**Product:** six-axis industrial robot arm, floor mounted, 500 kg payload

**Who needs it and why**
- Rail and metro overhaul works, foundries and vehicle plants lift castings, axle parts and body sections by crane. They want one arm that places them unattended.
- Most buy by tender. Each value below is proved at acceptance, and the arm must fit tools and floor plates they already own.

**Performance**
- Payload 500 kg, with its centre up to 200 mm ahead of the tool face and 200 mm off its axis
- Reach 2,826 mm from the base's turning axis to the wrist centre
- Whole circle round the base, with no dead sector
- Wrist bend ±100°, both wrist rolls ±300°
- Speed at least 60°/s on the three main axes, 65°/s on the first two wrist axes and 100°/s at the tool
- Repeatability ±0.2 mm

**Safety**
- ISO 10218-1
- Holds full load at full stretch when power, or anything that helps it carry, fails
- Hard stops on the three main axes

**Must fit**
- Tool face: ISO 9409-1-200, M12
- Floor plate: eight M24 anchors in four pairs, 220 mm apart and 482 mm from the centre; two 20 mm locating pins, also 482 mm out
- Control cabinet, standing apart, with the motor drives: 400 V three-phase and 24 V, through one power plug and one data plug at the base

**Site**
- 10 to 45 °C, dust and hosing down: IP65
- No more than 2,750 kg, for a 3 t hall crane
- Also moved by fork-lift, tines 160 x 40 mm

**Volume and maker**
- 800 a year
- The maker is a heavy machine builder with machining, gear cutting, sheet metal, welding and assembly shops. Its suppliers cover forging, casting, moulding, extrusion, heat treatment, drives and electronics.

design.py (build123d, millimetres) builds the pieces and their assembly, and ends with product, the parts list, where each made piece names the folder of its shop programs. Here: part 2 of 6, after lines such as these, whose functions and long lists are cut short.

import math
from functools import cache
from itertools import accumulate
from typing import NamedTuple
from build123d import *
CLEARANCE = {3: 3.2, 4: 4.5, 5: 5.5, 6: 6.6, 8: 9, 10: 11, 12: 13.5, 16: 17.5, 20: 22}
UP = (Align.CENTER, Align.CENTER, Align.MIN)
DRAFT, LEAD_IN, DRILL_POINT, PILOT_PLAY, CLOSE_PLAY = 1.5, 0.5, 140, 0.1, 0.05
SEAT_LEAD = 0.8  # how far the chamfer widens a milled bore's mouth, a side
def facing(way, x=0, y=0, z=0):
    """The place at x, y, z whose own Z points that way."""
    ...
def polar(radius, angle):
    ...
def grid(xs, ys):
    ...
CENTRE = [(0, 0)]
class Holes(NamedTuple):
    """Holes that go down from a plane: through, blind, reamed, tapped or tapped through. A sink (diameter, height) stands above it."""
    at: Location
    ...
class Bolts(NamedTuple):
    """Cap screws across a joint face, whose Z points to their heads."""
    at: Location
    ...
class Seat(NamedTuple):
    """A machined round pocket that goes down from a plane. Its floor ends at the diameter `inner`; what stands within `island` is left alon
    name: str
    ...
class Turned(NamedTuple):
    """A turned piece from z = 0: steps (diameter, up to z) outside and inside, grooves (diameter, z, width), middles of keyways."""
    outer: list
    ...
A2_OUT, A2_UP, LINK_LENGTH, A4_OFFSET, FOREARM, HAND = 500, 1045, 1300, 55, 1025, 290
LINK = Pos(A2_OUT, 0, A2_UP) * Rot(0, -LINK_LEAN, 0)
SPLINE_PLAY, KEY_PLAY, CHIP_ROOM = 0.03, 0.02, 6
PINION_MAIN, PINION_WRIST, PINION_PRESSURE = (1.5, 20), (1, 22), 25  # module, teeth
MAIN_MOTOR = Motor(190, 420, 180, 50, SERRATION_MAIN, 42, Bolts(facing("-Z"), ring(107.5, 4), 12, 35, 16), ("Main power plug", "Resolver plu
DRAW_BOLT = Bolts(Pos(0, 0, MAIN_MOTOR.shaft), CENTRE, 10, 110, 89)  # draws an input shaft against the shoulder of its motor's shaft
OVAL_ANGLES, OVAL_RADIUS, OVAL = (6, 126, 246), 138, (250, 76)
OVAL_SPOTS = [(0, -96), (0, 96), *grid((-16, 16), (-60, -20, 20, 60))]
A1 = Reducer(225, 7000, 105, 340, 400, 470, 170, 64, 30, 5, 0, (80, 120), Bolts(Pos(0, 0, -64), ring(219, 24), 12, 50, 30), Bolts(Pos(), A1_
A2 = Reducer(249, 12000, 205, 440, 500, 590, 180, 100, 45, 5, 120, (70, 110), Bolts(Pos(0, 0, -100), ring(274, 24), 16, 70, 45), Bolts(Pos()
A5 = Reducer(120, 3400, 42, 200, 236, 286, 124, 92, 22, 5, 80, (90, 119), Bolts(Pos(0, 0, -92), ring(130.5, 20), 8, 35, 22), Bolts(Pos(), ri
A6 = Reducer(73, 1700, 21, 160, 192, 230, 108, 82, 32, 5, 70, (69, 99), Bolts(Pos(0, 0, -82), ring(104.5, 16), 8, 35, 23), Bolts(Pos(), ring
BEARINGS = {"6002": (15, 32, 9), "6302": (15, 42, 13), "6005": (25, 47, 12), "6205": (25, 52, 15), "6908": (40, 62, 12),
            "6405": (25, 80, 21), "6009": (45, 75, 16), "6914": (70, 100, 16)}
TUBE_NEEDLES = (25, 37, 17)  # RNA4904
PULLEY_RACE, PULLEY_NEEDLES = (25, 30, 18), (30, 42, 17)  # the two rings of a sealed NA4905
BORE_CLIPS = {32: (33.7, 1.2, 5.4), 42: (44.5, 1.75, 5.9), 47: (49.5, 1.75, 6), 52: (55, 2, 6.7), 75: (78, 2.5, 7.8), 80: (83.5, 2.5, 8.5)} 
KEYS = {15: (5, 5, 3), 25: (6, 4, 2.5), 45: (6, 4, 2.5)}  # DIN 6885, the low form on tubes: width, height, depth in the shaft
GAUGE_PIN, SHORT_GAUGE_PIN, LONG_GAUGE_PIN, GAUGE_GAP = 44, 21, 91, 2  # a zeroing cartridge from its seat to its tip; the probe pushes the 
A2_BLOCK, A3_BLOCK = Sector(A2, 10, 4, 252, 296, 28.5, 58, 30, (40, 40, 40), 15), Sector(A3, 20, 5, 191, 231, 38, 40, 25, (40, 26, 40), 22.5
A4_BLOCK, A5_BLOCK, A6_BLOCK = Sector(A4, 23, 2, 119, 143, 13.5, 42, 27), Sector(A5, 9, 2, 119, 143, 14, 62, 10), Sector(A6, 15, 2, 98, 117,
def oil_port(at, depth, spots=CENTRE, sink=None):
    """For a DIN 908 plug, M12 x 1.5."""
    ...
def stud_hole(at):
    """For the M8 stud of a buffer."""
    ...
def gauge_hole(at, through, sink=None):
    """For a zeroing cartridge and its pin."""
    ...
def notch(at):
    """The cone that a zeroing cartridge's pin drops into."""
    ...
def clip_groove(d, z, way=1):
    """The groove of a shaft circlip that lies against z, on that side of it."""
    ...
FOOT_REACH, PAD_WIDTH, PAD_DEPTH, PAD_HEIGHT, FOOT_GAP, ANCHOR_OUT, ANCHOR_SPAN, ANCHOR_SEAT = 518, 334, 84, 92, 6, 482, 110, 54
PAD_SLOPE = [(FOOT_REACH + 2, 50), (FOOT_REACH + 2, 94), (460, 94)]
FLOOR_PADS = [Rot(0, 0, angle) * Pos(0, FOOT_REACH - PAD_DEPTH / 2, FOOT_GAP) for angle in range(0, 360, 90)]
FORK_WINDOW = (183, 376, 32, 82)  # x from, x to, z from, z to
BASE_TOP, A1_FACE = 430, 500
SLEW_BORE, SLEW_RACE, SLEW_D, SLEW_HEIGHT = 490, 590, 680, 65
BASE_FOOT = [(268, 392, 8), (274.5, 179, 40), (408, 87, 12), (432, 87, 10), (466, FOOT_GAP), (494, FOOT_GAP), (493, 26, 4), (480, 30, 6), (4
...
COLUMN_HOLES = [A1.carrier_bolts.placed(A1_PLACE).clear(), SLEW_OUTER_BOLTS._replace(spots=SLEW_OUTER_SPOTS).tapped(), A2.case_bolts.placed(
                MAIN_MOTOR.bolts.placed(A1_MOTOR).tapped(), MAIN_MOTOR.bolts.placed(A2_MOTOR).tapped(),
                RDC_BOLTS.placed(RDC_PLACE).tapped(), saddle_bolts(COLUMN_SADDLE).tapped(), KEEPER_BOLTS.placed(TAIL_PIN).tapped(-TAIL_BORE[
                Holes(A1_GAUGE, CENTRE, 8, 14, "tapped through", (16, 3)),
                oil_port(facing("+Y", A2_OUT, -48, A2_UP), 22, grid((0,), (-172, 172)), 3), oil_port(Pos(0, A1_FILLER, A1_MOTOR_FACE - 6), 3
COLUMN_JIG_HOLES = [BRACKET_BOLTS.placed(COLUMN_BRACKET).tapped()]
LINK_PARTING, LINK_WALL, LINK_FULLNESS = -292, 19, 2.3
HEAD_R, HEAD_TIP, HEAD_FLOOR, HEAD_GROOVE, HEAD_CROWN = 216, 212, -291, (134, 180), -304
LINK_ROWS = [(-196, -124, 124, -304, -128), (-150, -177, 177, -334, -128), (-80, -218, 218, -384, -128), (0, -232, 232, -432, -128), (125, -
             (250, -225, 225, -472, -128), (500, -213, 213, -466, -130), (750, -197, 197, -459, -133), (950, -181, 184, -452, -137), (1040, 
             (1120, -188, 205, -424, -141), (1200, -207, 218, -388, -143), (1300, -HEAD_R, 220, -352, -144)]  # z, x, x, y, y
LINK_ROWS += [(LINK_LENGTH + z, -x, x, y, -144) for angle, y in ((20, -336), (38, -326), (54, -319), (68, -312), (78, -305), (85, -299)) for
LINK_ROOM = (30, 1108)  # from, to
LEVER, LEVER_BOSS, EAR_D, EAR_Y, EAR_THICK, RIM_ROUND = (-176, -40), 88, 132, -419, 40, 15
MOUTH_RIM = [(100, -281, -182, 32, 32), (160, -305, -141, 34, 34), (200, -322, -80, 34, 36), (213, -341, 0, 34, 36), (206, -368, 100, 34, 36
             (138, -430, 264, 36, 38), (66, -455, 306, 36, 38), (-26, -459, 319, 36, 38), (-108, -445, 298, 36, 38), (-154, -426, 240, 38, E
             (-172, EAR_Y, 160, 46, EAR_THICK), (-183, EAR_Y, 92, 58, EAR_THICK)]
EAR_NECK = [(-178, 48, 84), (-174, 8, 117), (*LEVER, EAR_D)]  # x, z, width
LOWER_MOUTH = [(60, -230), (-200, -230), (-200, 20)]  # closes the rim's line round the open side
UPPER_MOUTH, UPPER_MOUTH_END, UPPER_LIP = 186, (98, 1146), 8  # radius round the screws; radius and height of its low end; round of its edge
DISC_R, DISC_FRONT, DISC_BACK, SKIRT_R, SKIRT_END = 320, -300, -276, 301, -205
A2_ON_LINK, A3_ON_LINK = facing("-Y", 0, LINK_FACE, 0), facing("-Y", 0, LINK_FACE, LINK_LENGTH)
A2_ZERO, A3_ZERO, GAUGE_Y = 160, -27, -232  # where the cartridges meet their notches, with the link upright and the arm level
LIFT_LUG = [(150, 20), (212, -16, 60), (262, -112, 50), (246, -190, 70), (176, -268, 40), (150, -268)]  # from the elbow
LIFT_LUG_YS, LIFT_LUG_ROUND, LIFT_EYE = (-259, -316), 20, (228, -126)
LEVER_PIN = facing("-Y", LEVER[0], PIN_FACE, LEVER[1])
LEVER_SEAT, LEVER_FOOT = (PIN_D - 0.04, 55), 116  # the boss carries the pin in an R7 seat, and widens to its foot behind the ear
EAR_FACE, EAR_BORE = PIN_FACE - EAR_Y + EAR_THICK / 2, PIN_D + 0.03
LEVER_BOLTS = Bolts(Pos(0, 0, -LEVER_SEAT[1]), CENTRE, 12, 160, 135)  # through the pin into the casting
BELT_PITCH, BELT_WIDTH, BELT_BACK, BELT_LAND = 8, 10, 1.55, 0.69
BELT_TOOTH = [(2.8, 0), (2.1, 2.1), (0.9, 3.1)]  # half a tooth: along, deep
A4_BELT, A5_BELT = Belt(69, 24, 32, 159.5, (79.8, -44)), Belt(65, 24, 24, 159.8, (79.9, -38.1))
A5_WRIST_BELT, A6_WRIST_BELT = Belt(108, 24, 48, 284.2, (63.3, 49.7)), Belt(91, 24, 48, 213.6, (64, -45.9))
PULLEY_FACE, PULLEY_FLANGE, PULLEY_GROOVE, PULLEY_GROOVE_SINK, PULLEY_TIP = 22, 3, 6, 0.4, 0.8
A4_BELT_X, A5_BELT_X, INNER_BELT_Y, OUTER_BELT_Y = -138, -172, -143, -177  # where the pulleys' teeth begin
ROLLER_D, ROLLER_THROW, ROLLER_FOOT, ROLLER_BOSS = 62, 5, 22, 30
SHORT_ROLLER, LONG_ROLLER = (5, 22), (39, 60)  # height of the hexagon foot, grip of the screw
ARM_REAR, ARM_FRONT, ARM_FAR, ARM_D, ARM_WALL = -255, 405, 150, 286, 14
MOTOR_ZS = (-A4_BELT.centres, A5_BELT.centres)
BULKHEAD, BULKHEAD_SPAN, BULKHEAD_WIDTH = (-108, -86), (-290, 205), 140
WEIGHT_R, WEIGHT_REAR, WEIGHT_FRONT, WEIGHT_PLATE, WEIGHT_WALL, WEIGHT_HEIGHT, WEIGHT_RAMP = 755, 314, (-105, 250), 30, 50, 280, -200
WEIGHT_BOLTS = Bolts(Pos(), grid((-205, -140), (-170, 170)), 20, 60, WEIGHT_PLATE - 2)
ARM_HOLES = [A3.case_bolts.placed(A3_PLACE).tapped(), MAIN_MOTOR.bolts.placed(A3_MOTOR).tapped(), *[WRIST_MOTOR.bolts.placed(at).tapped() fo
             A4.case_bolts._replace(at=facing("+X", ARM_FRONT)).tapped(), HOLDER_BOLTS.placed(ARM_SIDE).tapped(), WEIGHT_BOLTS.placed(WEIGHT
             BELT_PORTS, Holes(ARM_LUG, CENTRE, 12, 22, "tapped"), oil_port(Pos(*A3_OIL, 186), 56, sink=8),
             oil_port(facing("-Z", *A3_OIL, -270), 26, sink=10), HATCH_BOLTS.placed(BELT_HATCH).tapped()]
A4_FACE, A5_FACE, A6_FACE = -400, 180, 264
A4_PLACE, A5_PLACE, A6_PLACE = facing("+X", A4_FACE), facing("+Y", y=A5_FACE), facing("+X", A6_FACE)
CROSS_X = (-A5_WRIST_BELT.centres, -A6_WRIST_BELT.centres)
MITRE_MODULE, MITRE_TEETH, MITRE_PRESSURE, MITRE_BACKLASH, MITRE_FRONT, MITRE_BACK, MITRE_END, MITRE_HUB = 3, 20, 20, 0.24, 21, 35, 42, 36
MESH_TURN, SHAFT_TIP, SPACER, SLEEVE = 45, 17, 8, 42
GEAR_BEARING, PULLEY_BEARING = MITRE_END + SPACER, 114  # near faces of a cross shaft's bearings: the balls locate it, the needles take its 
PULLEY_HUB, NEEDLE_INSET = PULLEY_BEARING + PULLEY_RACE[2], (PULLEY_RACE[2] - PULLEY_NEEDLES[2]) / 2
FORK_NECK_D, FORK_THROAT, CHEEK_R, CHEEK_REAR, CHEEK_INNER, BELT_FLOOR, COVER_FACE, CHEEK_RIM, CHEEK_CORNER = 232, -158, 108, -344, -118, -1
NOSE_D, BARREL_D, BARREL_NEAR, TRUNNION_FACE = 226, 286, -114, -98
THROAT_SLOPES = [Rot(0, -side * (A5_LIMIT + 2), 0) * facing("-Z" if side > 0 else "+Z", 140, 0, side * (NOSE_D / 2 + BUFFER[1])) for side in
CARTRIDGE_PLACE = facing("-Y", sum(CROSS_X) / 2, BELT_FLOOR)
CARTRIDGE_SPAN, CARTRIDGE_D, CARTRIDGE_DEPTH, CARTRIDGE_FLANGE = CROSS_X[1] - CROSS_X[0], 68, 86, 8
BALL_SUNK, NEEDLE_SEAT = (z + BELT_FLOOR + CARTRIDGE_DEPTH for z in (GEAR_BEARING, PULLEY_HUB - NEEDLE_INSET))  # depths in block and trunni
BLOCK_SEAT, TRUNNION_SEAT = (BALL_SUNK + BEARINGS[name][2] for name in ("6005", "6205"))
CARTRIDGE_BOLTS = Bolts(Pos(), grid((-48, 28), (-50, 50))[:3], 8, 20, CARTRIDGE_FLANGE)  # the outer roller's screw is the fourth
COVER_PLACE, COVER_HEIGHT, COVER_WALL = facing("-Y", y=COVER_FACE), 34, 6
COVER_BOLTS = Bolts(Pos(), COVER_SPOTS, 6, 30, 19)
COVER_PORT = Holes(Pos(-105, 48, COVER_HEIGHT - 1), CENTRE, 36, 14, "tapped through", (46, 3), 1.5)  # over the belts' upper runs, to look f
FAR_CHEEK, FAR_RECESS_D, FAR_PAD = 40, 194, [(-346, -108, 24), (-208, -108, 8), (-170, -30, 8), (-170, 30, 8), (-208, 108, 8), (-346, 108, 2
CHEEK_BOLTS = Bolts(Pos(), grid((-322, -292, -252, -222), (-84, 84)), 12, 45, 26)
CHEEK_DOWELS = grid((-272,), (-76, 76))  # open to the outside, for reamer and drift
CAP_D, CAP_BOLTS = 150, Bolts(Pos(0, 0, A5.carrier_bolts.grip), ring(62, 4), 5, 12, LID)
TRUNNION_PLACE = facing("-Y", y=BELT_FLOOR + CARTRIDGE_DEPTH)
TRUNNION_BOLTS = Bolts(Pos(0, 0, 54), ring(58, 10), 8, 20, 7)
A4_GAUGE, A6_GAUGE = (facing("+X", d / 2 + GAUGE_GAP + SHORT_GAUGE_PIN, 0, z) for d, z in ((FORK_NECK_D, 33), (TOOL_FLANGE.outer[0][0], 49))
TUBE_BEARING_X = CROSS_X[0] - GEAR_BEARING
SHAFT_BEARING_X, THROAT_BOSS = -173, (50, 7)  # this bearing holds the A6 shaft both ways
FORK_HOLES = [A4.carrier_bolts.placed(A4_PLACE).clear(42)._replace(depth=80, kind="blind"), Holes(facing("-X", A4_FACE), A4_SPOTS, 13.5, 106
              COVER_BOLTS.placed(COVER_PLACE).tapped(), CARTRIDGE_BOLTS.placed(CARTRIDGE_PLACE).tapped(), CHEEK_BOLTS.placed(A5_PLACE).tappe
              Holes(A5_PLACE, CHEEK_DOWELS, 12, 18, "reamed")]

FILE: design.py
FORK_JIG_HOLES = [stud_hole(at) for at in THROAT_SLOPES] + [notch(A4_PLACE * A4_BLOCK.place * A4_GAUGE * Pos(0, 0, -GAUGE_GAP - SHORT_GAUGE_PIN))]
A5_NOTCH = notch(Pos((A5_BLOCK.inner + A5_BLOCK.outer) / 2, 0, A5_BLOCK.height))
A5_GAUGE = A5_BLOCK.place * A5_NOTCH.at * Pos(0, 0, GAUGE_GAP + GAUGE_PIN)
CHEEK_SEATS = [Seat("screw recess", Pos(0, 0, FAR_CHEEK), FAR_RECESS_D, FAR_CHEEK - A5.carrier_bolts.grip, cored=False),
               Seat("carrier pilot", facing("-Z"), A5.spigot + PILOT_PLAY, 30, A5.spigot, False)]
CHEEK_HOLES = [A5.carrier_bolts.clear(), CHEEK_BOLTS.clear(15), CAP_BOLTS.tapped(),
               Holes(facing("-Z"), CHEEK_DOWELS, 12, CHEEK_BOLTS.grip, "reamed"), Holes(Pos(0, 0, FAR_CHEEK), CHEEK_DOWELS, 13.5, 16, "blind"),
               gauge_hole(A5_GAUGE, FAR_CHEEK - 2, 3), oil_port(Pos(CHEEK_DOWELS[0][0], 0, FAR_CHEEK - 3), FAR_CHEEK - 3, sink=4)]
TILT_SEATS = [Seat("A5 reducer pilot", A5_PLACE * Pos(0, 0, -A5.seat), A5.body + PILOT_PLAY, 38, 205),
              Seat("A6 reducer pilot", A6_PLACE * Pos(0, 0, -A6.seat), A6.body + PILOT_PLAY, 28, 70),
              Seat("bearing approach", facing("+X", 154), 86, 74, 72), Seat("input bearing seat", facing("+X", 80), 80, 80 - GEAR_BEARING, 62),
              Seat("gear hole", facing("+X", GEAR_BEARING), 70, 11, 70),
              Seat("trunnion recess", facing("-Y", y=BARREL_NEAR), 142, TRUNNION_FACE - BARREL_NEAR, 62), Seat("trunnion pilot", facing("-Y", y=TRUNNION_FACE), 70.04, 32, 70)]
TILT_HOLES = [A5.case_bolts.placed(A5_PLACE).tapped(), A6.case_bolts.placed(A6_PLACE).tapped(), TRUNNION_BOLTS.placed(TRUNNION_PLACE).tapped(),
              oil_port(facing("-X", -138), 30, grid((-15, 40), (0,)), 6),
              Holes(facing("+X", 154), [polar(66, angle) for angle in (90, 180, 270)], 16, 18)]  # A5 and A6 share their oil through these


def cross_shaft(hub_y, hub, hollow=False):
    """From the gear's end: gear seat, collar between the bearings, seat for a pulley's hub of this length. A circlip holds each."""
    gear, pulley = MITRE_FRONT - SHAFT_TIP, -hub_y - SHAFT_TIP
    end = pulley + hub + (3.5 if hollow else 4)
    return Turned([(D25, GEAR_BEARING + BEARINGS["6205" if hollow else "6005"][2] - SHAFT_TIP), (30, PULLEY_BEARING - SHAFT_TIP), (D25, end)], [(21, 3), (17, end)] if hollow else (),
                  [clip_groove(25, gear, -1), clip_groove(25, pulley + hub)], [gear + 11, pulley + 10])


def pulley_d(teeth):
    return round(teeth * BELT_PITCH / math.pi - 2 * BELT_LAND, 2)


# Shafts and pulleys
D15, D25, D40, D45 = 15.011, 25.012, 40.015, 45.015  # m5 seats of bearings and pressed hubs
HUB15, HUB45, LAND45 = 14.985, 44.975, 44.99  # N6 hubs on h6, over which a bearing slides
PULLEY_LENGTH = PULLEY_FLANGE + PULLEY_FACE
INPUT_GAP, COUPLING_GAP = 6, 8  # from a motor's face to the sleeve on its shaft
DRAW_SEAT, DRAW_WAY = MAIN_MOTOR.shaft + DRAW_BOLT.grip - INPUT_GAP, 17  # where the draw bolt's head bears, and the bore that it comes in by
INPUT_SHAFT = Turned([(50, 69), (40, 94), (26, 114), (33, 154)], [(29.1, 50), (0, 154)])
ELBOW_SHAFT = Turned([(50, 69), (46, 204), (D40, 217), (35, 264), (26, 284), (33, 324)], [(29.1, 50), (0, 324)])
A6_INPUT_SHAFT = Turned([(D25, 54), (32, 130), (19, 148), (24, 178)], (), [clip_groove(25, MITRE_FRONT - SHAFT_TIP, -1)], [15])
A4_PULLEY_SHAFT = Turned([(36, 106), (D25, 151)], [(21.6, 38), (0, 151)], (), [118])
A5_PULLEY_SHAFT = Turned([(36, 72), (D25, 151)], [(21.6, 38), (0, 151)], (), [84])
SET_SCREW_HOLE = Holes(facing("+X", 18, 0, 26), CENTRE, 6, 9, "tapped through")
COUPLING = Turned([(36, 68)], [(21.6, 42), (HUB15, 68)])
A4_TUBE_X, A5_TUBE_X, A6_SHAFT_X, SUPPORT_RING = -145.5, -176, -204, (45.1, 55, 3)  # DIN 988
A4_TUBE = Turned([(LAND45, 37), (D45, 56), (48, 540), (50, 562.5), (D45, 579), (LAND45, 665.5)], [(36.985, TUBE_NEEDLES[2]), (35, 658.5), (37, 665.5)],
                 [clip_groove(45, z, way) for z, way in ((7.5, -1), (7.5 + PULLEY_LENGTH, 1), (578.5, 1))], [20.5, 647.5])
A5_TUBE = Turned([(D25, 899.8)], [(21, 3), (17, 180), (16.7, 874), (17, 899.8)], [clip_groove(25, z, way) for z, way in ((4, -1), (4 + PULLEY_LENGTH, 1), (895.8, 1))], [16, 884.8])  # sealed at its rear: the bushes run in the fork's oil
A6_SHAFT = Turned([(15, 1068.5)], (), [clip_groove(15, z, way) for z, way in ((25, 1), (973.4, -1), (994.4, 1), (1056, -1), (1065, 1))], [13, 984])
A5_CROSS_SHAFT, A6_CROSS_SHAFT = (cross_shaft(y + PULLEY_FLANGE, PULLEY_LENGTH) for y in (OUTER_BELT_Y, INNER_BELT_Y))
A6_HOLLOW_SHAFT = cross_shaft(-PULLEY_HUB, 21, True)
A5_THROUGH_PLACE = facing("-Y", y=A5_FACE - A5.gear[0])
A5_THROUGH_SHAFT = Turned([(15, 295)], (), [clip_groove(15, 249, -1), clip_groove(15, 292)], [17, 278], 25)  # h6: bearing and keyed pulley go on by hand, between the circlips
SPACER_RING, SPACER_SLEEVE = Turned([(31, SPACER)], [(25.1, SPACER)]), Turned([(31, SLEEVE)], [(25.1, SLEEVE)])
SMALL_PULLEY = Turned([(68, PULLEY_FLANGE), (pulley_d(24), PULLEY_LENGTH)], [(25, PULLEY_LENGTH)])
A4_PULLEY = Turned([(88, PULLEY_FLANGE), (pulley_d(32), PULLEY_LENGTH)], [(HUB45, PULLEY_LENGTH)])
A5_PULLEY = Turned([(129, PULLEY_FLANGE), (pulley_d(48), PULLEY_LENGTH), (23.5, 30)], [(15, 30)])
A6_PULLEY = Turned([(56, 8), (129, 8 + PULLEY_FLANGE), (pulley_d(48), 8 + PULLEY_LENGTH), (36, 42), (32, 44)], [(41.985, 17), (36, 23), (25, 44)])
PULLEY_CLIP = facing("-Z", z=A6_PULLEY.inner[0][1] - BEARINGS["6302"][2])

# ---------------------------------------------------------------- counterbalance, along X from its rear pivot
LEVER_REACH = (LINK * Pos(LEVER[0], 0, LEVER[1])).position - Vector(PIVOT_X, 0, PIVOT_Z)
BALANCER = Pos(PIVOT_X, BALANCER_Y, PIVOT_Z) * Rot(0, -math.degrees(math.atan2(LEVER_REACH.Z, LEVER_REACH.X)), 0)
ROD_END = BALANCER * Pos(LEVER_REACH.length, 0, 0)
# 9 litres of gas stand at 200 bar with the link upright and 221 with it level: 98 kN, 17.4 kN m. A fast move to A2's limit gives 240 bar, and 261 if the gas is 25 K warmer.
BORE_D, TUBE_D, ROD_D, TUBE_SOCKET = 85, 100, 40, 10
SEAL_LEAD, ROD_SEAL = (1.5, 5), (55, 10)  # the cones over which the cups go on: high, long
EYE_BUSH_D, EYE_BUSH_WIDTH = 58, 50  # the rod eye's plain bush, ISO 4379
EYE_RING, EYE_GROOVE = (70, 3), (4, 1.9)  # an O-ring in each face of the rod eye keeps dirt out
PIVOT_RACE_D, PIVOT_RACE_WIDTH, PIVOT_BALL_D, PIVOT_BALL_WIDTH = 75, 28, 66, 35  # the rear eye tilts on a spherical plain bearing GE50, ISO 12240-1
PIVOT_SHOULDER_D, PIVOT_CLIP = 68, facing("-Y", y=-PIVOT_RACE_WIDTH / 2)  # its outer ring lies between a shoulder and a circlip
PIVOT_SPACER_WIDTH = (KEEPER_PLACE.position.Z - PIVOT_BALL_WIDTH) / 2 - 0.1
PIVOT_SPACER = Turned([(56, PIVOT_SPACER_WIDTH)], [(PIN_D + 0.1, PIVOT_SPACER_WIDTH)])  # one on each side of its inner ring
REAR_EYE_D, EYE_BLOCK, BLOCK_SIZE, HEAD_BLOCK, HEAD_NOSE = 136, (72, 128), (112, 128), (494, 557), (76, 15)
ROD_EYE_D, ROD_EYE_SHANK, ROD_THREAD = 92, (92, 56), (27, 2)  # ISO 4395 rod end
CYLINDER_TUBE = Turned([(TUBE_D - 0.05, 386)], [(BORE_D, 386)], [(TUBE_D - 3.1, 380, 2.7)])
PISTON = Turned([(BORE_D - 0.1, 60)], [(33, 22), (22, 48), (ROD_D, 60)], [(70, 30, 10)])
PISTON_ROD = Turned([(ROD_D - 0.05, 472), (24, 478), (ROD_THREAD[0], 508)], (), [(ROD_D - 4.7, 3, 4)])
PISTON_BOLTS = Bolts(facing("-Z"), CENTRE, 20, 60, 26)
ROD_PLACE = facing("+X", -ROD_EYE_SHANK[0] - PISTON_ROD.outer[0][1])
PIVOT_PIN = Turned([(PIN_D + 0.06, PIN_SEAT), (PIN_D - 0.02, PIN_SEAT + EYE_WIDTH + 1)], [(CLEARANCE[KEEPER_BOLTS.d], PIN_SEAT + EYE_WIDTH + 1)])  # g6 under the bearing
EAR_PIN_LENGTH = LEVER_SEAT[1] + EAR_FACE
PULLER_THREAD = Holes(Pos(0, 0, EAR_PIN_LENGTH), CENTRE, 36, 11, "tapped through", fine=1.5)  # in the recess for the screw's head: a puller draws the lever pin by it
EAR_PIN = Turned([(PIN_D, EAR_PIN_LENGTH)], [(CLEARANCE[LEVER_BOLTS.d], LEVER_BOLTS.grip), (PULLER_THREAD.drilled[0], EAR_PIN_LENGTH)])
TIE_D, TIE_NUT = 16, (24, 14.8)  # a nut: across flats, high
TIE_SPOTS, TIE_LENGTH, TIE_DEPTH = grid((-42, 42), (-49, 49)), 470, 24
PORT_X, BOTTLE_Y, BOTTLE_Z, BOTTLE_D = 512, 88, 150, 170
BOTTLE_SPOTS = grid((-BOTTLE_Y, BOTTLE_Y), (BOTTLE_Z,))
# The oil goes up through a low port block, out through a banjo at each side, and round an elbow pipe into each bottle; the unions are DIN 2353, size 16 S
MANIFOLD_XS, MANIFOLD_WIDTH, MANIFOLD_ZS, GALLERY_Z = (478, 555), 146, (BLOCK_SIZE[1] / 2, 98), 81
MANIFOLD_PLACE = Pos(PORT_X, 0, MANIFOLD_ZS[0])
MANIFOLD_BOLTS = Bolts(MANIFOLD_PLACE, grid((4,), (-24, 24)), 10, 50, MANIFOLD_ZS[1] - MANIFOLD_ZS[0])
PIPE_X, PIPE_D, PIPE_WALL, PIPE_BEND, PIPE_LEG = 538, 16, 2.5, 26, 50
UNION_THREAD, UNION_SOCKET, UNION_NUT, LOCK_NUT = (24, 1.5), 12, (30, 20, 10), (32, 8)  # a nut: across flats, long, threaded
BANJO, BANJO_THREAD = 30, (18, 1.5)
BANJO_PORTS = [facing(way, PIPE_X, side * MANIFOLD_WIDTH / 2, GALLERY_Z) for side, way in ((-1, "-Y"), (1, "+Y"))]
YOKE_SHEET, YOKE_OUTLINE = 6, [(-49, 61, 6), (49, 61, 6), (122, 155, 22), (83, 184, 22), (23, 104, 12), (-23, 104, 12), (-83, 184, 22), (-122, 155, 22)]  # carries the bottles' necks
YOKE_BOLTS = Bolts(facing("-X", MANIFOLD_XS[0]), grid((-36, 36), (GALLERY_Z,)), 8, 20, YOKE_SHEET)
BOTTLE_STUD = PIPE_X - PIPE_LEG + UNION_SOCKET - MANIFOLD_XS[0] + YOKE_SHEET
MANIFOLD_HOLES = [MANIFOLD_BOLTS.clear(), Holes(MANIFOLD_PLACE * facing("-Z", z=1.5), CENTRE, 8, GALLERY_Z - MANIFOLD_ZS[0] - 1.5, "blind", (14.4, 1.5)), YOKE_BOLTS.tapped(),
                  oil_port(facing("-X", MANIFOLD_XS[0], 0, GALLERY_Z), PIPE_X - MANIFOLD_XS[0] + 2), oil_port(Pos(PIPE_X - 4, -42, MANIFOLD_ZS[1]), 19),
                  *[holes for at in BANJO_PORTS for holes in (Holes(at, CENTRE, BANJO_THREAD[0], 15, "tapped", fine=BANJO_THREAD[1]), Holes(at, CENTRE, 11, MANIFOLD_WIDTH / 2 + 1, "blind"))]]
# The guard rises from the cylinder head, goes over the pipes and necks, and ends on the cradle
GUARD_SHEET, GUARD_BEND, GUARD_WIDTH, CRADLE_SHEET = 4, 6, 120, 5
GUARD_LINE = [(HEAD_BLOCK[1] + GUARD_SHEET, 43), (HEAD_BLOCK[1] + GUARD_SHEET, 184), (468, 238), (EYE_BLOCK[1] + CRADLE_SHEET, 238), (EYE_BLOCK[1] + CRADLE_SHEET, 204)]  # its outer face: x, z
GUARD_FOOT, GUARD_TAIL = (26, 62, 84), (18, 160, 230)  # half the width of each end; where it begins to widen, and where it is full
GUARD_BOLTS = Bolts(facing("+X", HEAD_BLOCK[1]), grid((-16, 16), (54,)), 8, 16, GUARD_SHEET)
GUARD_TAIL_BOLTS = Bolts(facing("-X", EYE_BLOCK[1] + CRADLE_SHEET), grid((-8, 8), (214,)), 6, 12, CRADLE_SHEET)
GAUGE_PLACE = facing("-Y", PORT_X, -BLOCK_SIZE[0] / 2)
BONDED_SEALS = {"Gauge seal": (12.7, 18, 1.5)}
ROD_SEAL_PLACE, BREATHER = facing("-X", HEAD_BLOCK[0] + 42), facing("-Y", 100, 1 - BLOCK_SIZE[0] / 2)
ROD_EYE_SEAT = Seat("bush seat", Pos(0, 0, EYE_WIDTH / 2), EYE_BUSH_D, EYE_WIDTH + 1, cored=False)
EYE_SEATS = [Seat("bearing seat", facing("-Y", y=-EYE_WIDTH / 2), PIVOT_RACE_D, (EYE_WIDTH + PIVOT_RACE_WIDTH) / 2, cored=False),
             Seat("bore of the shoulder", facing("+Y", y=EYE_WIDTH / 2), PIVOT_SHOULDER_D, (EYE_WIDTH - PIVOT_RACE_WIDTH) / 2 + 1, cored=False),
             Seat("tube socket", facing("+X", EYE_BLOCK[1]), TUBE_D, TUBE_SOCKET, cored=False)]
EYE_HOLES = [Holes(facing("+X", EYE_BLOCK[1]), TIE_SPOTS, TIE_D, TIE_DEPTH + 3, "tapped"), Holes(facing("+X", EYE_BLOCK[1] - TUBE_SOCKET), [(-34, 0)], 5, 18, "blind"),
             oil_port(BREATHER, 25, sink=2)]  # the room behind the piston breathes through a filter
HEAD_SEATS = [Seat(name, facing("-X", HEAD_BLOCK[0] + start), d, depth, inner, False) for name, start, d, depth, inner in
              (("tube socket", 0, TUBE_D, TUBE_SOCKET, 0), ("oil gallery", TUBE_SOCKET, 72, 18, 0), ("lip of the seal seat", 28, ROD_D + 9, 14, 0), ("land behind the seal", 42, ROD_D + 0.3, 8, ROD_D))]
HEAD_SEATS += [Seat("bush seat", facing("+X", HEAD_BLOCK[1] + HEAD_NOSE[1]), ROD_D + 4, 30, cored=False)]
HEAD_HOLES = [Holes(facing("-X", HEAD_BLOCK[0]), TIE_SPOTS, CLEARANCE[TIE_D], HEAD_BLOCK[1] - HEAD_BLOCK[0]), MANIFOLD_BOLTS.tapped(), GUARD_BOLTS.tapped(),
              Holes(MANIFOLD_PLACE, CENTRE, 8, 30), Holes(GAUGE_PLACE, CENTRE, 12, 21, "tapped through", fine=1.5)]
ROD_EYE_HOLES = [Holes(facing("-X", -ROD_EYE_SHANK[0]), CENTRE, ROD_THREAD[0], 41, "tapped", fine=ROD_THREAD[1])]
CRADLE_OUTLINE = [(-62, 30, 6), (62, 30, 6), (183, 78, 90), (183, 245, 94), (-183, 245, 94), (-183, 78, 90)]
BELLOWS_D, BELLOWS_FOLDS, BELLOWS_CUFF = 100, 9, HEAD_NOSE[0] + 3.5
BELLOWS_VENT, VENTED_FOLDS = 6, (1, 2, 3)  # it breathes through the underside of these folds


# ================================================================ features
def outline(points, at=Location()):
    """A closed outline through (x, y), or (x, y, corner radius)."""
    with BuildSketch() as sketch:
        turning = sum(a[0] * b[1] - a[1] * b[0] for a, b in zip(points, [*points[1:], points[0]]))
        Polygon(*[p[:2] for p in (points if turning > 0 else points[::-1])], align=None)
        for x, y, radius in (p for p in points if len(p) == 3):
            fillet(sketch.vertices().sort_by_distance((x, y, 0))[0], radius)
    return at * sketch.face()


def slab(points, at, height, taper=0, mode=Mode.ADD):
    extrude(outline(points, at), height, taper=taper, mode=mode)


def oblong(width, height, radius, x=0, y=0):
    return [(x + s * width / 2, y + t * height / 2, radius)[:3 if radius else 2] for s, t in ((-1, -1), (1, -1), (1, 1), (-1, 1))]


def spin(points, at=Location(), mode=Mode.ADD):
    """Revolves a section of (radius, z) about the Z of that place."""
    revolve(outline(points, at * Plane.XZ.location), Axis(at.position, Plane(at).z_dir), mode=mode)


def boss(at, d, height, spots=CENTRE, mode=Mode.ADD):
    """Round bosses that rise from a plane, or go down from it if the height is negative."""
    with Locations(*[at * Pos(x, y, min(height, 0)) for x, y in spots]):
        Cylinder(d / 2, abs(height), align=UP, mode=mode)


def pocket(at, d, depth, spots=CENTRE):
    boss(at, d, -depth, spots, Mode.SUBTRACT)


def hoop(inner, outer, low, high, at=Location(), mode=Mode.ADD):
    spin([(inner / 2, low), (outer / 2, low), (outer / 2, high), (inner / 2, high)], at, mode)


def cutter(section):
    return Solid.revolve(Face(Wire.make_polygon([(r, 0, z) for r, z in section])), 360, Axis.Z)


def bore(seats, stock=0):
    """The seats at size with their lead-ins or, with stock, as they are cored."""
    cutters = []
    for seat in seats:
        r = seat.d / 2 - stock
        mouth = [(r + SEAT_LEAD, 0), (r, -SEAT_LEAD / math.tan(math.radians(seat.lead / 2)))] if seat.lead and not stock else [(r, stock)]
        if seat.cored or not stock:
            cutters.append(cutter([(seat.island / 2, stock), *mouth, (r, stock - seat.depth), (seat.island / 2, stock - seat.depth)]).moved(seat.at))
    if cutters:
        add(cutters, mode=Mode.SUBTRACT)


def drill(patterns):
    cutters = []
    for holes in patterns:
        d, depth = holes.drilled
        point = 0 if holes.kind.endswith("through") else d / 2 / math.tan(math.radians(holes.point / 2))
        mouth = [(0, holes.sink[1]), (holes.sink[0] / 2, holes.sink[1]), (holes.sink[0] / 2, 0)] if holes.sink else [(0, 0)]
        pilot = [(d / 2, -holes.depth), (d / 2, -depth)] if depth > holes.depth else []
        hole = cutter([*mouth, (holes.d / 2, 0), (holes.d / 2, -holes.depth), *pilot, (0, -depth - point)])
        cutters += [hole.moved(holes.at * Pos(x, y)) for x, y in holes.spots]
    if cutters:
        add(cutters, mode=Mode.SUBTRACT)


def flow(rows, way, wall=0, ruled=False):
    """A body lofted along an axis through rounded sections (place, from, to, from, to, radius); with a wall, the room inside it."""
    sections = [outline(oblong(u1 - u0 - 2 * wall, v1 - v0 - 2 * wall, radius - wall, (u0 + u1) / 2, (v0 + v1) / 2), facing(way) * Pos(0, 0, place))
                for place, u0, u1, v0, v1, radius in rows]
    return Solid.make_loft([section.outer_wire() for section in sections], ruled)


def even(rows, step):
    """Rows at even steps, on curves that pass through the given ones and never overshoot them."""
    steps = [math.hypot(b[0] - a[0], b[1] - a[1]) for a, b in zip(rows, rows[1:])]
    rates = [[(v - u) / h for u, v in zip(a, b)] for a, b, h in zip(rows, rows[1:], steps)]
    slopes = [rates[0], *([2 * p * q / (p + q) if p * q > 0 else 0 for p, q in zip(a, b)] for a, b in zip(rates, rates[1:])), rates[-1]]
    out, count = [], round(sum(steps) / step)
    for n in range(count + 1):
        s, k = n * sum(steps) / count, 0
        while k < len(steps) - 1 and s > steps[k]:
            s, k = s - steps[k], k + 1
        t, h = s / steps[k], steps[k]
        out.append([(1 + 2 * t) * (1 - t) ** 2 * a + t * (1 - t) ** 2 * h * p + t * t * (3 - 2 * t) * b + t * t * (t - 1) * h * q
                    for a, b, p, q in zip(rows[k], rows[k + 1], slopes[k], slopes[k + 1])])
    return out


@cache
def link_tube(wall=0):
    """The link arm's oval body from shoulder to head; with a wall, the room in its tube. Both halves lean in from the parting."""
    sections = []
    for z, rear, front, *sides in even(LINK_ROWS, 48):
        halves, half = [], (front - rear) / 2 - wall
        if wall and not LINK_ROOM[0] - 60 < z < LINK_ROOM[1] + 60:
            continue
        for side in sides:
            deep = side - LINK_PARTING - math.copysign(wall, side - LINK_PARTING)
            curve = [(math.copysign(abs(c) ** (2 / LINK_FULLNESS), c), round(abs(s) ** (2 / LINK_FULLNESS), 9)) for c, s in (polar(1, a) for a in range(0, 181, 18))]
            run = [0, *accumulate(math.dist(a, b) for a, b in zip(curve, curve[1:]))]
            halves.append(Edge.make_spline([Vector((front + rear) / 2 + (half - abs(deep) * v * math.tan(math.radians(DRAFT))) * u, LINK_PARTING + deep * v, z) for u, v in curve],
                                           parameters=run))
        sections.append(Wire(halves))
    body = Solid.make_loft(sections)
    return body.split(Plane.XY.offset(LINK_ROOM[0])).split(Plane.XY.offset(LINK_ROOM[1]), Keep.BOTTOM) if wall else body


def mouth_line():
    """The middle of the lower mouth's rim, seen along the shoulder's axis."""
    return Edge.make_spline([Vector(x, z) for x, _, z, *_ in MOUTH_RIM])


def mouth_rim():
    """The rolled rim and the ear's neck, as far as the pin."""
    line = mouth_line()
    ways = [line.tangent_at(Vector(x, z)) for x, _, z, *_ in MOUTH_RIM] + [Vector(0, -1)] * len(EAR_NECK)
    rows = MOUTH_RIM + [(x, EAR_Y, z, width, EAR_THICK) for x, z, width in EAR_NECK]
    return Solid.make_loft([outline(oblong(thick, width, RIM_ROUND), Plane(middle, (0, 1, 0), (way.X, 0, way.Y)).location).outer_wire()
                            for (*middle, width, thick), way in zip(rows, ways)])


def lower_mouth():
    line = mouth_line()
    return facing("-Y", y=DISC_FRONT) * Face(Wire([line, *Wire.make_polygon([line @ 0, *LOWER_MOUTH, line @ 1], close=False).edges()]))


def upper_mouth():
    """A drop: round the ring of screws, and down to where the conduit leaves the tube."""
    end, height = UPPER_MOUTH_END
    flank = -math.degrees(math.asin((UPPER_MOUTH - end) / (LINK_LENGTH - height)))
    with BuildSketch() as sketch:
        with BuildLine():
            arcs = [ThreePointArc(*[Vector(0, z) + polar(radius, angle) for angle in (flank, crown, 180 - flank)])
                    for radius, z, crown in ((UPPER_MOUTH, LINK_LENGTH, 90), (end, height, -90))]
            for tip in (0, 1):
                Line(arcs[0] @ tip, arcs[1] @ tip)
        make_face()
    return facing("-Y", y=HEAD_FLOOR) * sketch.face()


def lift_lug():
    with BuildPart() as part:
        slab(LIFT_LUG, facing("-Y", 0, LIFT_LUG_YS[0], LINK_LENGTH), LIFT_LUG_YS[0] - LIFT_LUG_YS[1])
        fillet(part.faces().sort_by(Axis.Y)[0].edges().sort_by(Axis.X)[1:], LIFT_LUG_ROUND)
        boss(A3_ON_LINK, 2 * UPPER_MOUTH + 20, 100, mode=Mode.SUBTRACT)
    return part.part


def disc_window(width, line):
    with BuildSketch() as sketch:
        with BuildLine():
            arcs = [ThreePointArc(*[polar(radius + side * width / 2, angle) for radius, angle in line]) for side in (1, -1)]
            for tip in (0, 1):
                Line(arcs[0] @ tip, arcs[1] @ tip)
        make_face()
        fillet(sketch.vertices(), 8)
    return facing("-Y", y=LINK_FACE - 10) * sketch.face()


def steps_line(steps, inside=False):
    """(radius, z) along a row of steps, with a lead-in on every edge that stands out."""
    line, start, way = [], 0, 1 if inside else -1
    for k, (d, end) in enumerate(steps):
        proud = [d > 0 and (not 0 <= n < len(steps) or way * (steps[n][0] - d) > 2 * LEAD_IN) for n in (k - 1, k + 1)]
        line += [(d / 2 + way * LEAD_IN, start), (d / 2, start + LEAD_IN)] if proud[0] else [(d / 2, start)]
        line += [(d / 2, end - LEAD_IN), (d / 2 + way * LEAD_IN, end)] if proud[1] else [(d / 2, end)]
        start = end
    return line


def diameter_at(shape, z):
    return next(d for d, end in shape.outer if z < end)


def turn(shape):
    """The turned body with its grooves and keyways."""
    spin(steps_line(shape.outer) + steps_line(shape.inner or [(0, shape.length)], True)[::-1])
    for d, z, width in shape.grooves:
        hoop(d, diameter_at(shape, z) + 2, z, z + width, mode=Mode.SUBTRACT)
    for number in range(len(shape.keyways)):
        width, height, _ = KEYS[round(diameter_at(shape, shape.keyways[number]))]
        with BuildSketch(Plane(key_place(shape, number))) as slot:
            SlotOverall(shape.key_length, width, rotation=90)
        extrude(slot.sketch, height, mode=Mode.SUBTRACT)


def key_place(shape, number):
    d = round(diameter_at(shape, shape.keyways[number]))
    return facing("+X", d / 2 - KEYS[d][2], 0, shape.keyways[number])


def keyway_reach(d):
    return d / 2 + KEYS[d][1] - KEYS[d][2] + 0.3


def hub_keyway(d, low, high):
    slab(oblong(keyway_reach(d), KEYS[d][0] + KEY_PLAY, 0, keyway_reach(d) / 2), Pos(0, 0, low), high - low, mode=Mode.SUBTRACT)


def bore_clip_groove(d, at):
    """The groove of a circlip that lies on this place."""
    hoop(d - 2, BORE_CLIPS[d][0], 0, BORE_CLIPS[d][1] + 0.1, at, Mode.SUBTRACT)


def serration(major, minor, teeth, play=0):
    """The outline of a motor's spline."""
    return [polar(d / 2 + play, (k + share) * 360 / teeth) for k in range(teeth) for d, share in ((minor, -0.4), (major, -0.16), (major, 0.16), (minor, 0.4))]


def half_gap(module, teeth, pressure, height):
    """Half the angle of an involute tooth gap, in radians, at a height above the pitch circle."""
    pitch, angle = module * teeth / 2, math.radians(pressure)
    there = math.acos(min(1, pitch * math.cos(angle) / (pitch + height)))
    return math.pi / (2 * teeth) + (math.tan(there) - there) - (math.tan(angle) - angle)


def pinion(module, teeth, play=0):
    """The section of an input pinion."""
    pitch = module * teeth / 2
    flank = [(pitch + h * module + play, math.degrees(half_gap(module, teeth, PINION_PRESSURE, h * module) - play / pitch)) for h in (-0.85, 0, 1)]
    root = (pitch - 1.25 * module + 2 * play, flank[0][1] * 0.55)
    edges = []
    for k in range(teeth):
        rise = [polar(r, k * 360 / teeth + a) for r, a in (root, *flank)]
        fall = [polar(r, (k + 1) * 360 / teeth - a) for r, a in (root, *flank)]
        edges += [Edge.make_line(polar(root[0], k * 360 / teeth - root[1]), rise[0]), Edge.make_line(*rise[:2]), Edge.make_three_point_arc(*rise[1:]),
                  Edge.make_line(rise[3], fall[3]), Edge.make_three_point_arc(*fall[:0:-1]), Edge.make_line(fall[1], fall[0])]
    return Face(Wire(edges))


def mitre_point(height, side):
    """A point of a gap's flank on the back cone; the flank runs straight from there to the apex."""
    virtual = MITRE_TEETH * math.sqrt(2)
    cone = MITRE_MODULE * virtual / 2
    angle = (half_gap(MITRE_MODULE, virtual, MITRE_PRESSURE, height) + MITRE_BACKLASH / 4 / cone) * math.sqrt(2)
    return Vector(*polar((cone + height) / math.sqrt(2), side * math.degrees(angle)), -(cone - height) / math.sqrt(2))

def sector(inner, outer, start, end, at=Location()):
    with BuildSketch() as sketch:
        with BuildLine():
            arcs = [ThreePointArc(*[polar(radius, angle) for angle in (start, (start + end) / 2, end)]) for radius in (outer, inner)]
            for tip in (0, 1):
                Line(arcs[0] @ tip, arcs[1] @ tip)
        make_face()
    return at * sketch.face()


def screw_pocket(angle, stock=0):
    """The floor of an oval pocket in the link arm's disc. The one beside the lever stops short of its boss."""
    place = A2_ON_LINK * Rot(0, 0, angle) * Pos(OVAL_RADIUS, 0, A2.carrier_bolts.grip + stock)
    lever = Vector(*tuple((place.inverse() * LEVER_PIN).position)[:2])
    with BuildSketch() as sketch:
        SlotOverall(*OVAL, rotation=90)
        if angle == OVAL_ANGLES[-1]:
            away = (Vector(OVAL_SPOTS[0]) - lever).normalized()
            split(bisect_by=Plane(lever + away * (LEVER_FOOT / 2 + 0.3), z_dir=away))
            for amount in (-12, 12):  # rounds the two corners
                offset(amount=amount)
    return place * sketch.face()


def lid_line(points, lid_bolts, out=0):
    """The mouth of a cast box, which runs inside the bosses of its lid screws, or a line so far outside it."""
    with BuildSketch() as room:
        add(outline(points))
        offset(amount=-BOX_WALL)
        with Locations(*lid_bolts.spots):
            Circle(BOX_BOSS / 2, mode=Mode.SUBTRACT)
        fillet([v for v in room.vertices() if any(abs(math.dist(spot, (v.X, v.Y)) - BOX_BOSS / 2) < 0.01 for spot in lid_bolts.spots)], 4)
        if out:
            offset(amount=out)
    return room.face()


def cheek_outline(at, inset=0):
    """The long oval of the fork's cheeks and of their cover."""
    radius, rear = CHEEK_R - inset, CHEEK_REAR + inset
    with BuildSketch() as sketch:
        with BuildLine():
            Polyline((0, radius), (rear, radius), (rear, -radius), (0, -radius))
            ThreePointArc((0, -radius), (radius, 0), (0, radius))
        make_face()
        fillet(sketch.vertices().group_by(Axis.X)[0], CHEEK_CORNER - inset)
    return at * sketch.face()


def weight_outline(at, inset=0):
    """The counterweight's fan, whose rear is an arc about the elbow."""
    radius, half, (front, front_half) = WEIGHT_R - 1.3 * inset, WEIGHT_REAR - inset, WEIGHT_FRONT
    corner = -math.sqrt(radius ** 2 - half ** 2)
    with BuildSketch() as sketch:
        with BuildLine():
            Polyline((corner, -half), (front + inset, inset - front_half), (front + inset, front_half - inset), (corner, half))
            ThreePointArc((corner, half), (-radius, 0), (corner, -half))
        make_face()
        fillet(sketch.vertices(), 16 + inset)
    return at * sketch.face()


def belt_wheels(belt, side):
    """What one side of a belt runs over: centre, pitch radius (negative behind a roller), and the outward angles at which the belt meets and leaves it."""
    small, large = (n * BELT_PITCH / (2 * math.pi) for n in (belt.small, belt.large))
    roller = [(Vector(belt.roller[0] + ROLLER_THROW, belt.roller[1]), -ROLLER_D / 2 - BELT_BACK)] if side * belt.roller[1] > 0 else []
    wheels = [(Vector(), small), *roller, (Vector(belt.centres, 0), large)]
    runs = [math.degrees(math.atan2((b - a).Y, (b - a).X) + side * math.acos((r - s) / (b - a).length)) for (a, r), (b, s) in zip(wheels, wheels[1:])]
    return [(*wheel, meet, leave) for wheel, meet, leave in zip(wheels, [side * 180, *runs], [*runs, 0])]


def belt_teeth(belt, side):
    """The corners of the teeth on that side, from the far side of the small pulley on."""
    wheels = belt_wheels(belt, side)
    marks = [(centre, radius, angle) for centre, radius, *angles in wheels for angle in angles]
    lengths = [abs(r * math.radians(b - a)) or (d - c + Vector(polar(s - r, a))).length for (c, r, a), (d, s, b) in zip(marks, marks[1:])]
    count = round(2 * sum(lengths) / BELT_PITCH) / 2
    tooth = [(-along, deep) for along, deep in BELT_TOOTH] + BELT_TOOTH[::-1]
    corners = []
    for along, deep in ((k * sum(lengths) / count + along, deep) for k in range(int(count) + 1) for along, deep in tooth):
        for (c, r, a), (d, s, b), length in zip(marks, marks[1:], lengths):
            if 0 <= along < length:
                share = along / length
                corners.append(c + (d - c) * share + Vector(polar(r + (s - r) * share - BELT_LAND - deep, a + (b - a) * share)))
            along -= length
    return corners


def roller_bolts(belt, at, grip, length, side=1):
    """The screw of a belt's roller. The place lies on the small pulley's axis."""
    return Bolts(at * Pos(belt.roller[0], side * belt.roller[1]), CENTRE, 8, length, grip)


WRIST_ROLLERS = [roller_bolts(A6_WRIST_BELT, facing("-Y", CROSS_X[1], BELT_FLOOR - CARTRIDGE_FLANGE), SHORT_ROLLER[1], 40),
                 roller_bolts(A5_WRIST_BELT, facing("-Y", CROSS_X[0], BELT_FLOOR), CARTRIDGE_FLANGE + LONG_ROLLER[1], 80)]
ARM_ROLLERS = [roller_bolts(A4_BELT, facing("-X", BULKHEAD[0] - 3, 0, MOTOR_ZS[0]) * Rot(0, 0, 90), SHORT_ROLLER[1], 40, -1),
               roller_bolts(A5_BELT, facing("-X", BULKHEAD[0] - 3) * Rot(0, 0, 90), LONG_ROLLER[1], 80, -1)]
KEY_WAYS = [facing("-X", ARM_REAR, *tuple(bolts.at.position)[1:]) for bolts in ARM_ROLLERS]  # a long key reaches each screw between two motors
ARM_HOLES += [Holes(at, CENTRE, 8, 10, "tapped", deep=29) for at in KEY_WAYS]
ARM_JIG_HOLES = [bolts.tapped(BULKHEAD[1] - bolts.at.position.X) for bolts in ARM_ROLLERS]
FORK_HOLES += [WRIST_ROLLERS[0].tapped(CHEEK_INNER - WRIST_ROLLERS[0].at.position.Y), WRIST_ROLLERS[1].tapped()]
A2_BLOCK_HOLES, A3_BLOCK_HOLES = ([*[stud_hole(at) for at in block.ends], notch(Rot(0, 0, zero - block.angle) * facing("+X", block.outer, 0, LINK_FACE - GAUGE_Y - block.place.position.Z))]
                                  for block, zero in ((A2_BLOCK, A2_ZERO), (A3_BLOCK, A3_ZERO)))
A4_BLOCK_HOLES, A5_BLOCK_HOLES, A6_BLOCK_HOLES = [gauge_hole(A4_GAUGE, SHORT_GAUGE_PIN, 5)], [A5_NOTCH], [gauge_hole(A6_GAUGE, SHORT_GAUGE_PIN, 3)]
CARTRIDGE_SEATS = [Seat(name, facing("-Z", x, 0, start - CARTRIDGE_DEPTH), d, depth, inner, False) for x in (-CARTRIDGE_SPAN / 2, CARTRIDGE_SPAN / 2)
                   for name, start, d, depth, inner in (("bearing seat", 0, 47, BLOCK_SEAT, 0), ("needle and seal seat", BLOCK_SEAT, PULLEY_NEEDLES[1], NEEDLE_SEAT - BLOCK_SEAT, 0),
                                                        ("shaft hole", NEEDLE_SEAT, 38, 8, 38))]
CARTRIDGE_CLIPS = [facing("-Z", x, 0, BELT_FLOOR + GEAR_BEARING) for x in (-CARTRIDGE_SPAN / 2, CARTRIDGE_SPAN / 2)]
CARTRIDGE_HOLES = [CARTRIDGE_BOLTS.clear(), WRIST_ROLLERS[1].placed(CARTRIDGE_PLACE.inverse())._replace(grip=CARTRIDGE_FLANGE).clear()]
FORK_CLIP, TILT_CLIP = facing("-X", TUBE_BEARING_X - BEARINGS["6405"][2]), facing("+X", GEAR_BEARING + BEARINGS["6405"][2])
SHAFT_BEARING_CLIP = facing("-X", SHAFT_BEARING_X)
TRUNNION_CLIP = facing("-Z", z=GEAR_BEARING + TRUNNION_PLACE.position.Y)
NEEDLE_CLIP = Pos(0, 0, GEAR_BEARING - PULLEY_BEARING - NEEDLE_INSET)  # from a ball bearing's circlip to its needle bearing's
RDC_WAY_SEAT = Seat("cable way", facing("-Z", *RDC_WAY), RDC_WAY_D, BOX_FLOOR + 2, cored=False)
POWER_WAY_SEAT = Seat("cable way", facing("-Z", *POWER_WAY), POWER_WAY_D, BOX_FLOOR + 2, cored=False)
RDC_SPOT_FACES = [Seat("spot face", Pos(x, y, BOX_FLOOR + 2), 8, 2, cored=False) for x, y in BOARD_BOLTS.spots]
RDC_HOLES = [RDC_BOLTS.clear(2), RDC_LID_BOLTS.tapped()]
WEIGHT_HOLES, TRUNNION_HOLES, DOG_HOLES = [WEIGHT_BOLTS.clear(3)], [TRUNNION_BOLTS.clear(9)], [DOG_BOLTS.placed(DOG_PLACE.inverse()).clear()._replace(depth=DOG[2])]
COVER_HOLES = [COVER_BOLTS.clear()._replace(sink=(15, COVER_HEIGHT - COVER_BOLTS.grip)), COVER_PORT]
RDC_JIG_HOLES = [Holes(at, CENTRE, 12, 9, "tapped through", fine=1.5) for at in RDC_SOCKETS] + [Holes(Pos(0, 0, BOX_FLOOR), BOARD_BOLTS.spots, 3, 7, "tapped")]
INLET_HOLES = [INLET_BOLTS.clear(2), INLET_LID_BOLTS.tapped(), Holes(EARTH_BOLT.at, CENTRE, EARTH_BOLT.d, 8, "tapped", (20, 2)),
               Holes(facing("-Z", *DATA_WAY), CENTRE, DATA_GLAND, BOX_FLOOR + 1, "tapped through", fine=1.5)]
DRUM_HOLES = {panel: [DRUM_BOLT.placed(Rot(0, 0, a))._replace(grip=DRUM_WALL).clear()._replace(depth=DRUM_WALL + 1) for a in angles] for panel, angles in DRUM_ANGLES.items()}


# ================================================================ castings: with stock, each is the piece as it leaves the sand
def make_base_frame(stock=0):
    seat = A1_FACE - A1.seat
    with BuildPart() as part:
        for pad in FLOOR_PADS:
            slab(oblong(PAD_WIDTH, PAD_DEPTH, 8), pad, PAD_HEIGHT - FOOT_GAP, 2)
            slab(oblong(PAD_WIDTH, PAD_DEPTH, 8), pad * facing("-Z"), FOOT_GAP + stock, 2)
            slab(PAD_SLOPE, pad * facing("+X", -PAD_WIDTH / 2, PAD_DEPTH / 2 - FOOT_REACH, -FOOT_GAP), PAD_WIDTH, mode=Mode.SUBTRACT)
        spin([*BASE_CUP, *BASE_FOOT, (PEDESTAL_TOP_R, BASE_TOP - 1), (PEDESTAL_TOP_R, BASE_TOP + stock), ((SLEW_BORE - CLOSE_PLAY) / 2 + stock, BASE_TOP + stock),
              ((SLEW_BORE - CLOSE_PLAY) / 2 + stock, seat + stock), (0, seat + stock)])
        pocket(Pos(0, 0, seat - 20), A1.body + 6, A1.length - A1.seat - 16)
        x0, x1, z0, z1 = FORK_WINDOW
        for side in (-1, 1):  # tunnels for a fork-lift's tines
            slab(oblong(x1 - x0, z1 - z0, 6, side * (x0 + x1) / 2, (z0 + z1) / 2), facing("-Y", y=FOOT_REACH), 2 * FOOT_REACH, mode=Mode.SUBTRACT)
        lug, end = STOP_COVER_BOLTS.at.position.Y + stock, STOP_ROOM + STOP_LUG[0]
        half = [(STOP_ROOM, STOP_PAD_Y), (STOP_ROOM, lug), (end, lug), (end, 216), (100, 261)]
        slab([*half, (0, 280), *[(-x, y) for x, y in half[::-1]]], Pos(0, 0, STOP_ZS[0]), STOP_ZS[1] - STOP_ZS[0])
        slab(oblong(BRACKET_FOOT[0] + 4, BRACKET_FOOT[1] + 4, 6), BASE_BRACKET, -31)
        boss(TRAY_BOLTS.at, 22, -28, TRAY_BOLTS.spots)
        boss(SUMP_DRAIN * Pos(0, 0, -8), 32, -71)
        bore(BASE_SEATS, stock)
        if not stock:
            slab(INLET_SEAT, INLET_PLACE, 5, mode=Mode.SUBTRACT)
            slab(oblong(*STOP_GROOVE), STOP_PLACE, SHOE_HEIGHT, mode=Mode.SUBTRACT)
            drill(BASE_HOLES + BASE_JIG_HOLES)
    return part.part


def make_rotating_column(stock=0):
    shoulder, under, face = facing("+Y", A2_OUT, 0, A2_UP), A1_FACE - stock, SHOULDER_FACE - stock
    with BuildPart() as part:
        add(flow(COLUMN_ROWS, "+Z"))
        spin(WELL_DOME)
        slab(TAIL_RIB, facing("-Y", y=-60), 155)
        slab(BRACE_RIB, facing("-Y", y=-125), 48)
        slab(RDC_WEB, RDC_PLACE * Pos(0, 0, -4), -16)
        for z, rear in COLUMN_FAR_RIBS:
            slab([(rear, 150), (rear + 60, 300, 120), (200, 300, 300), (400, 200), (400, 150)], Pos(0, 0, z - 7), 14)
        add(flow(COLUMN_ROWS, "+Z", COLUMN_WALL), mode=Mode.SUBTRACT)
        spin(WELL_VAULT, mode=Mode.SUBTRACT)
        slab(COLUMN_FIN, facing("-Y", y=183), 16)
        slab(WALL_BEAD, Pos(0, 0, COLUMN_ROWS[-1][0]), -20)
        spin([(0, face), (SHOULDER_R, face), *SHOULDER_SHELL[:2], (0, SHOULDER_END)], shoulder)
        spin([(0, SHOULDER_END), (SHOULDER_SHELL[2][0], SHOULDER_END), *SHOULDER_SHELL[3:], (138, A2_MOTOR_FACE - 1), (138, A2_MOTOR_FACE + stock), (0, A2_MOTOR_FACE + stock)],
             shoulder, Mode.SUBTRACT)  # motor bay
        spin([(0, -110), (296, -110, 12), (296, -65, 12), (0, -65)], shoulder, Mode.SUBTRACT)  # oil room behind the reducer
        hub, rim = under - CARRIER_REGISTER[1], under - REGISTER[1]
        spin([(0, hub), (CARRIER_REGISTER[0], hub), (CARRIER_REGISTER[0], A1_FACE + 6), (212, 534), (214, 574, 8), (296, 574, 8),
              (298, A1_FACE + 4), (298, rim), (REGISTER[0], rim), *COLUMN_PLATE])
        slab(oblong(*MOTOR_DECK), Pos(0, 0, A1_MOTOR_FACE + stock), -8 - stock)
        boss(RDC_PLACE * Pos(0, 0, stock), RDC_BOSS, -8 - stock, RDC_BOLTS.spots)
        spin([(0, stock), (TAIL_TUBE[0][0], stock), *TAIL_TUBE, (0, TAIL_TUBE[-1][1])], TAIL_PIN)
        spin([(0, TAIL_BORE[0][1]), *TAIL_BORE, (0, TAIL_BORE[-1][1])], TAIL_PIN, Mode.SUBTRACT)
        slab(oblong(38, 126, 10), COLUMN_SADDLE * Pos(0, 0, -30), 30 + stock, 2)
        slab(oblong(BRACKET_FOOT[0] + 6, BRACKET_FOOT[1] + 6, 7), COLUMN_BRACKET * Pos(0, 0, -6), 6, 3)
        pocket(Pos(0, 0, PLATE_TOP + 1), HARNESS_WAY_D, 24, [HARNESS_WAY])
        pocket(Pos(0, 0, 760), 50, 140, [LEAD_WAY])
        pocket(RDC_PLACE * Pos(0, 0, stock), RDC_WAY_D, 21 + stock, [RDC_WAY])
        bore(COLUMN_SEATS, stock)
        if not stock:
            split(bisect_by=Plane(GATE_FLAT), keep=Keep.BOTTOM)
            with BuildSketch(Plane(A1_PLACE * Pos(0, A1_FILLER / 2))):
                SlotCenterToCenter(A1_FILLER, FILL_CHANNEL[0], rotation=90)
            extrude(amount=FILL_CHANNEL[1], mode=Mode.SUBTRACT)
            drill(COLUMN_HOLES + COLUMN_JIG_HOLES)
    return part.part
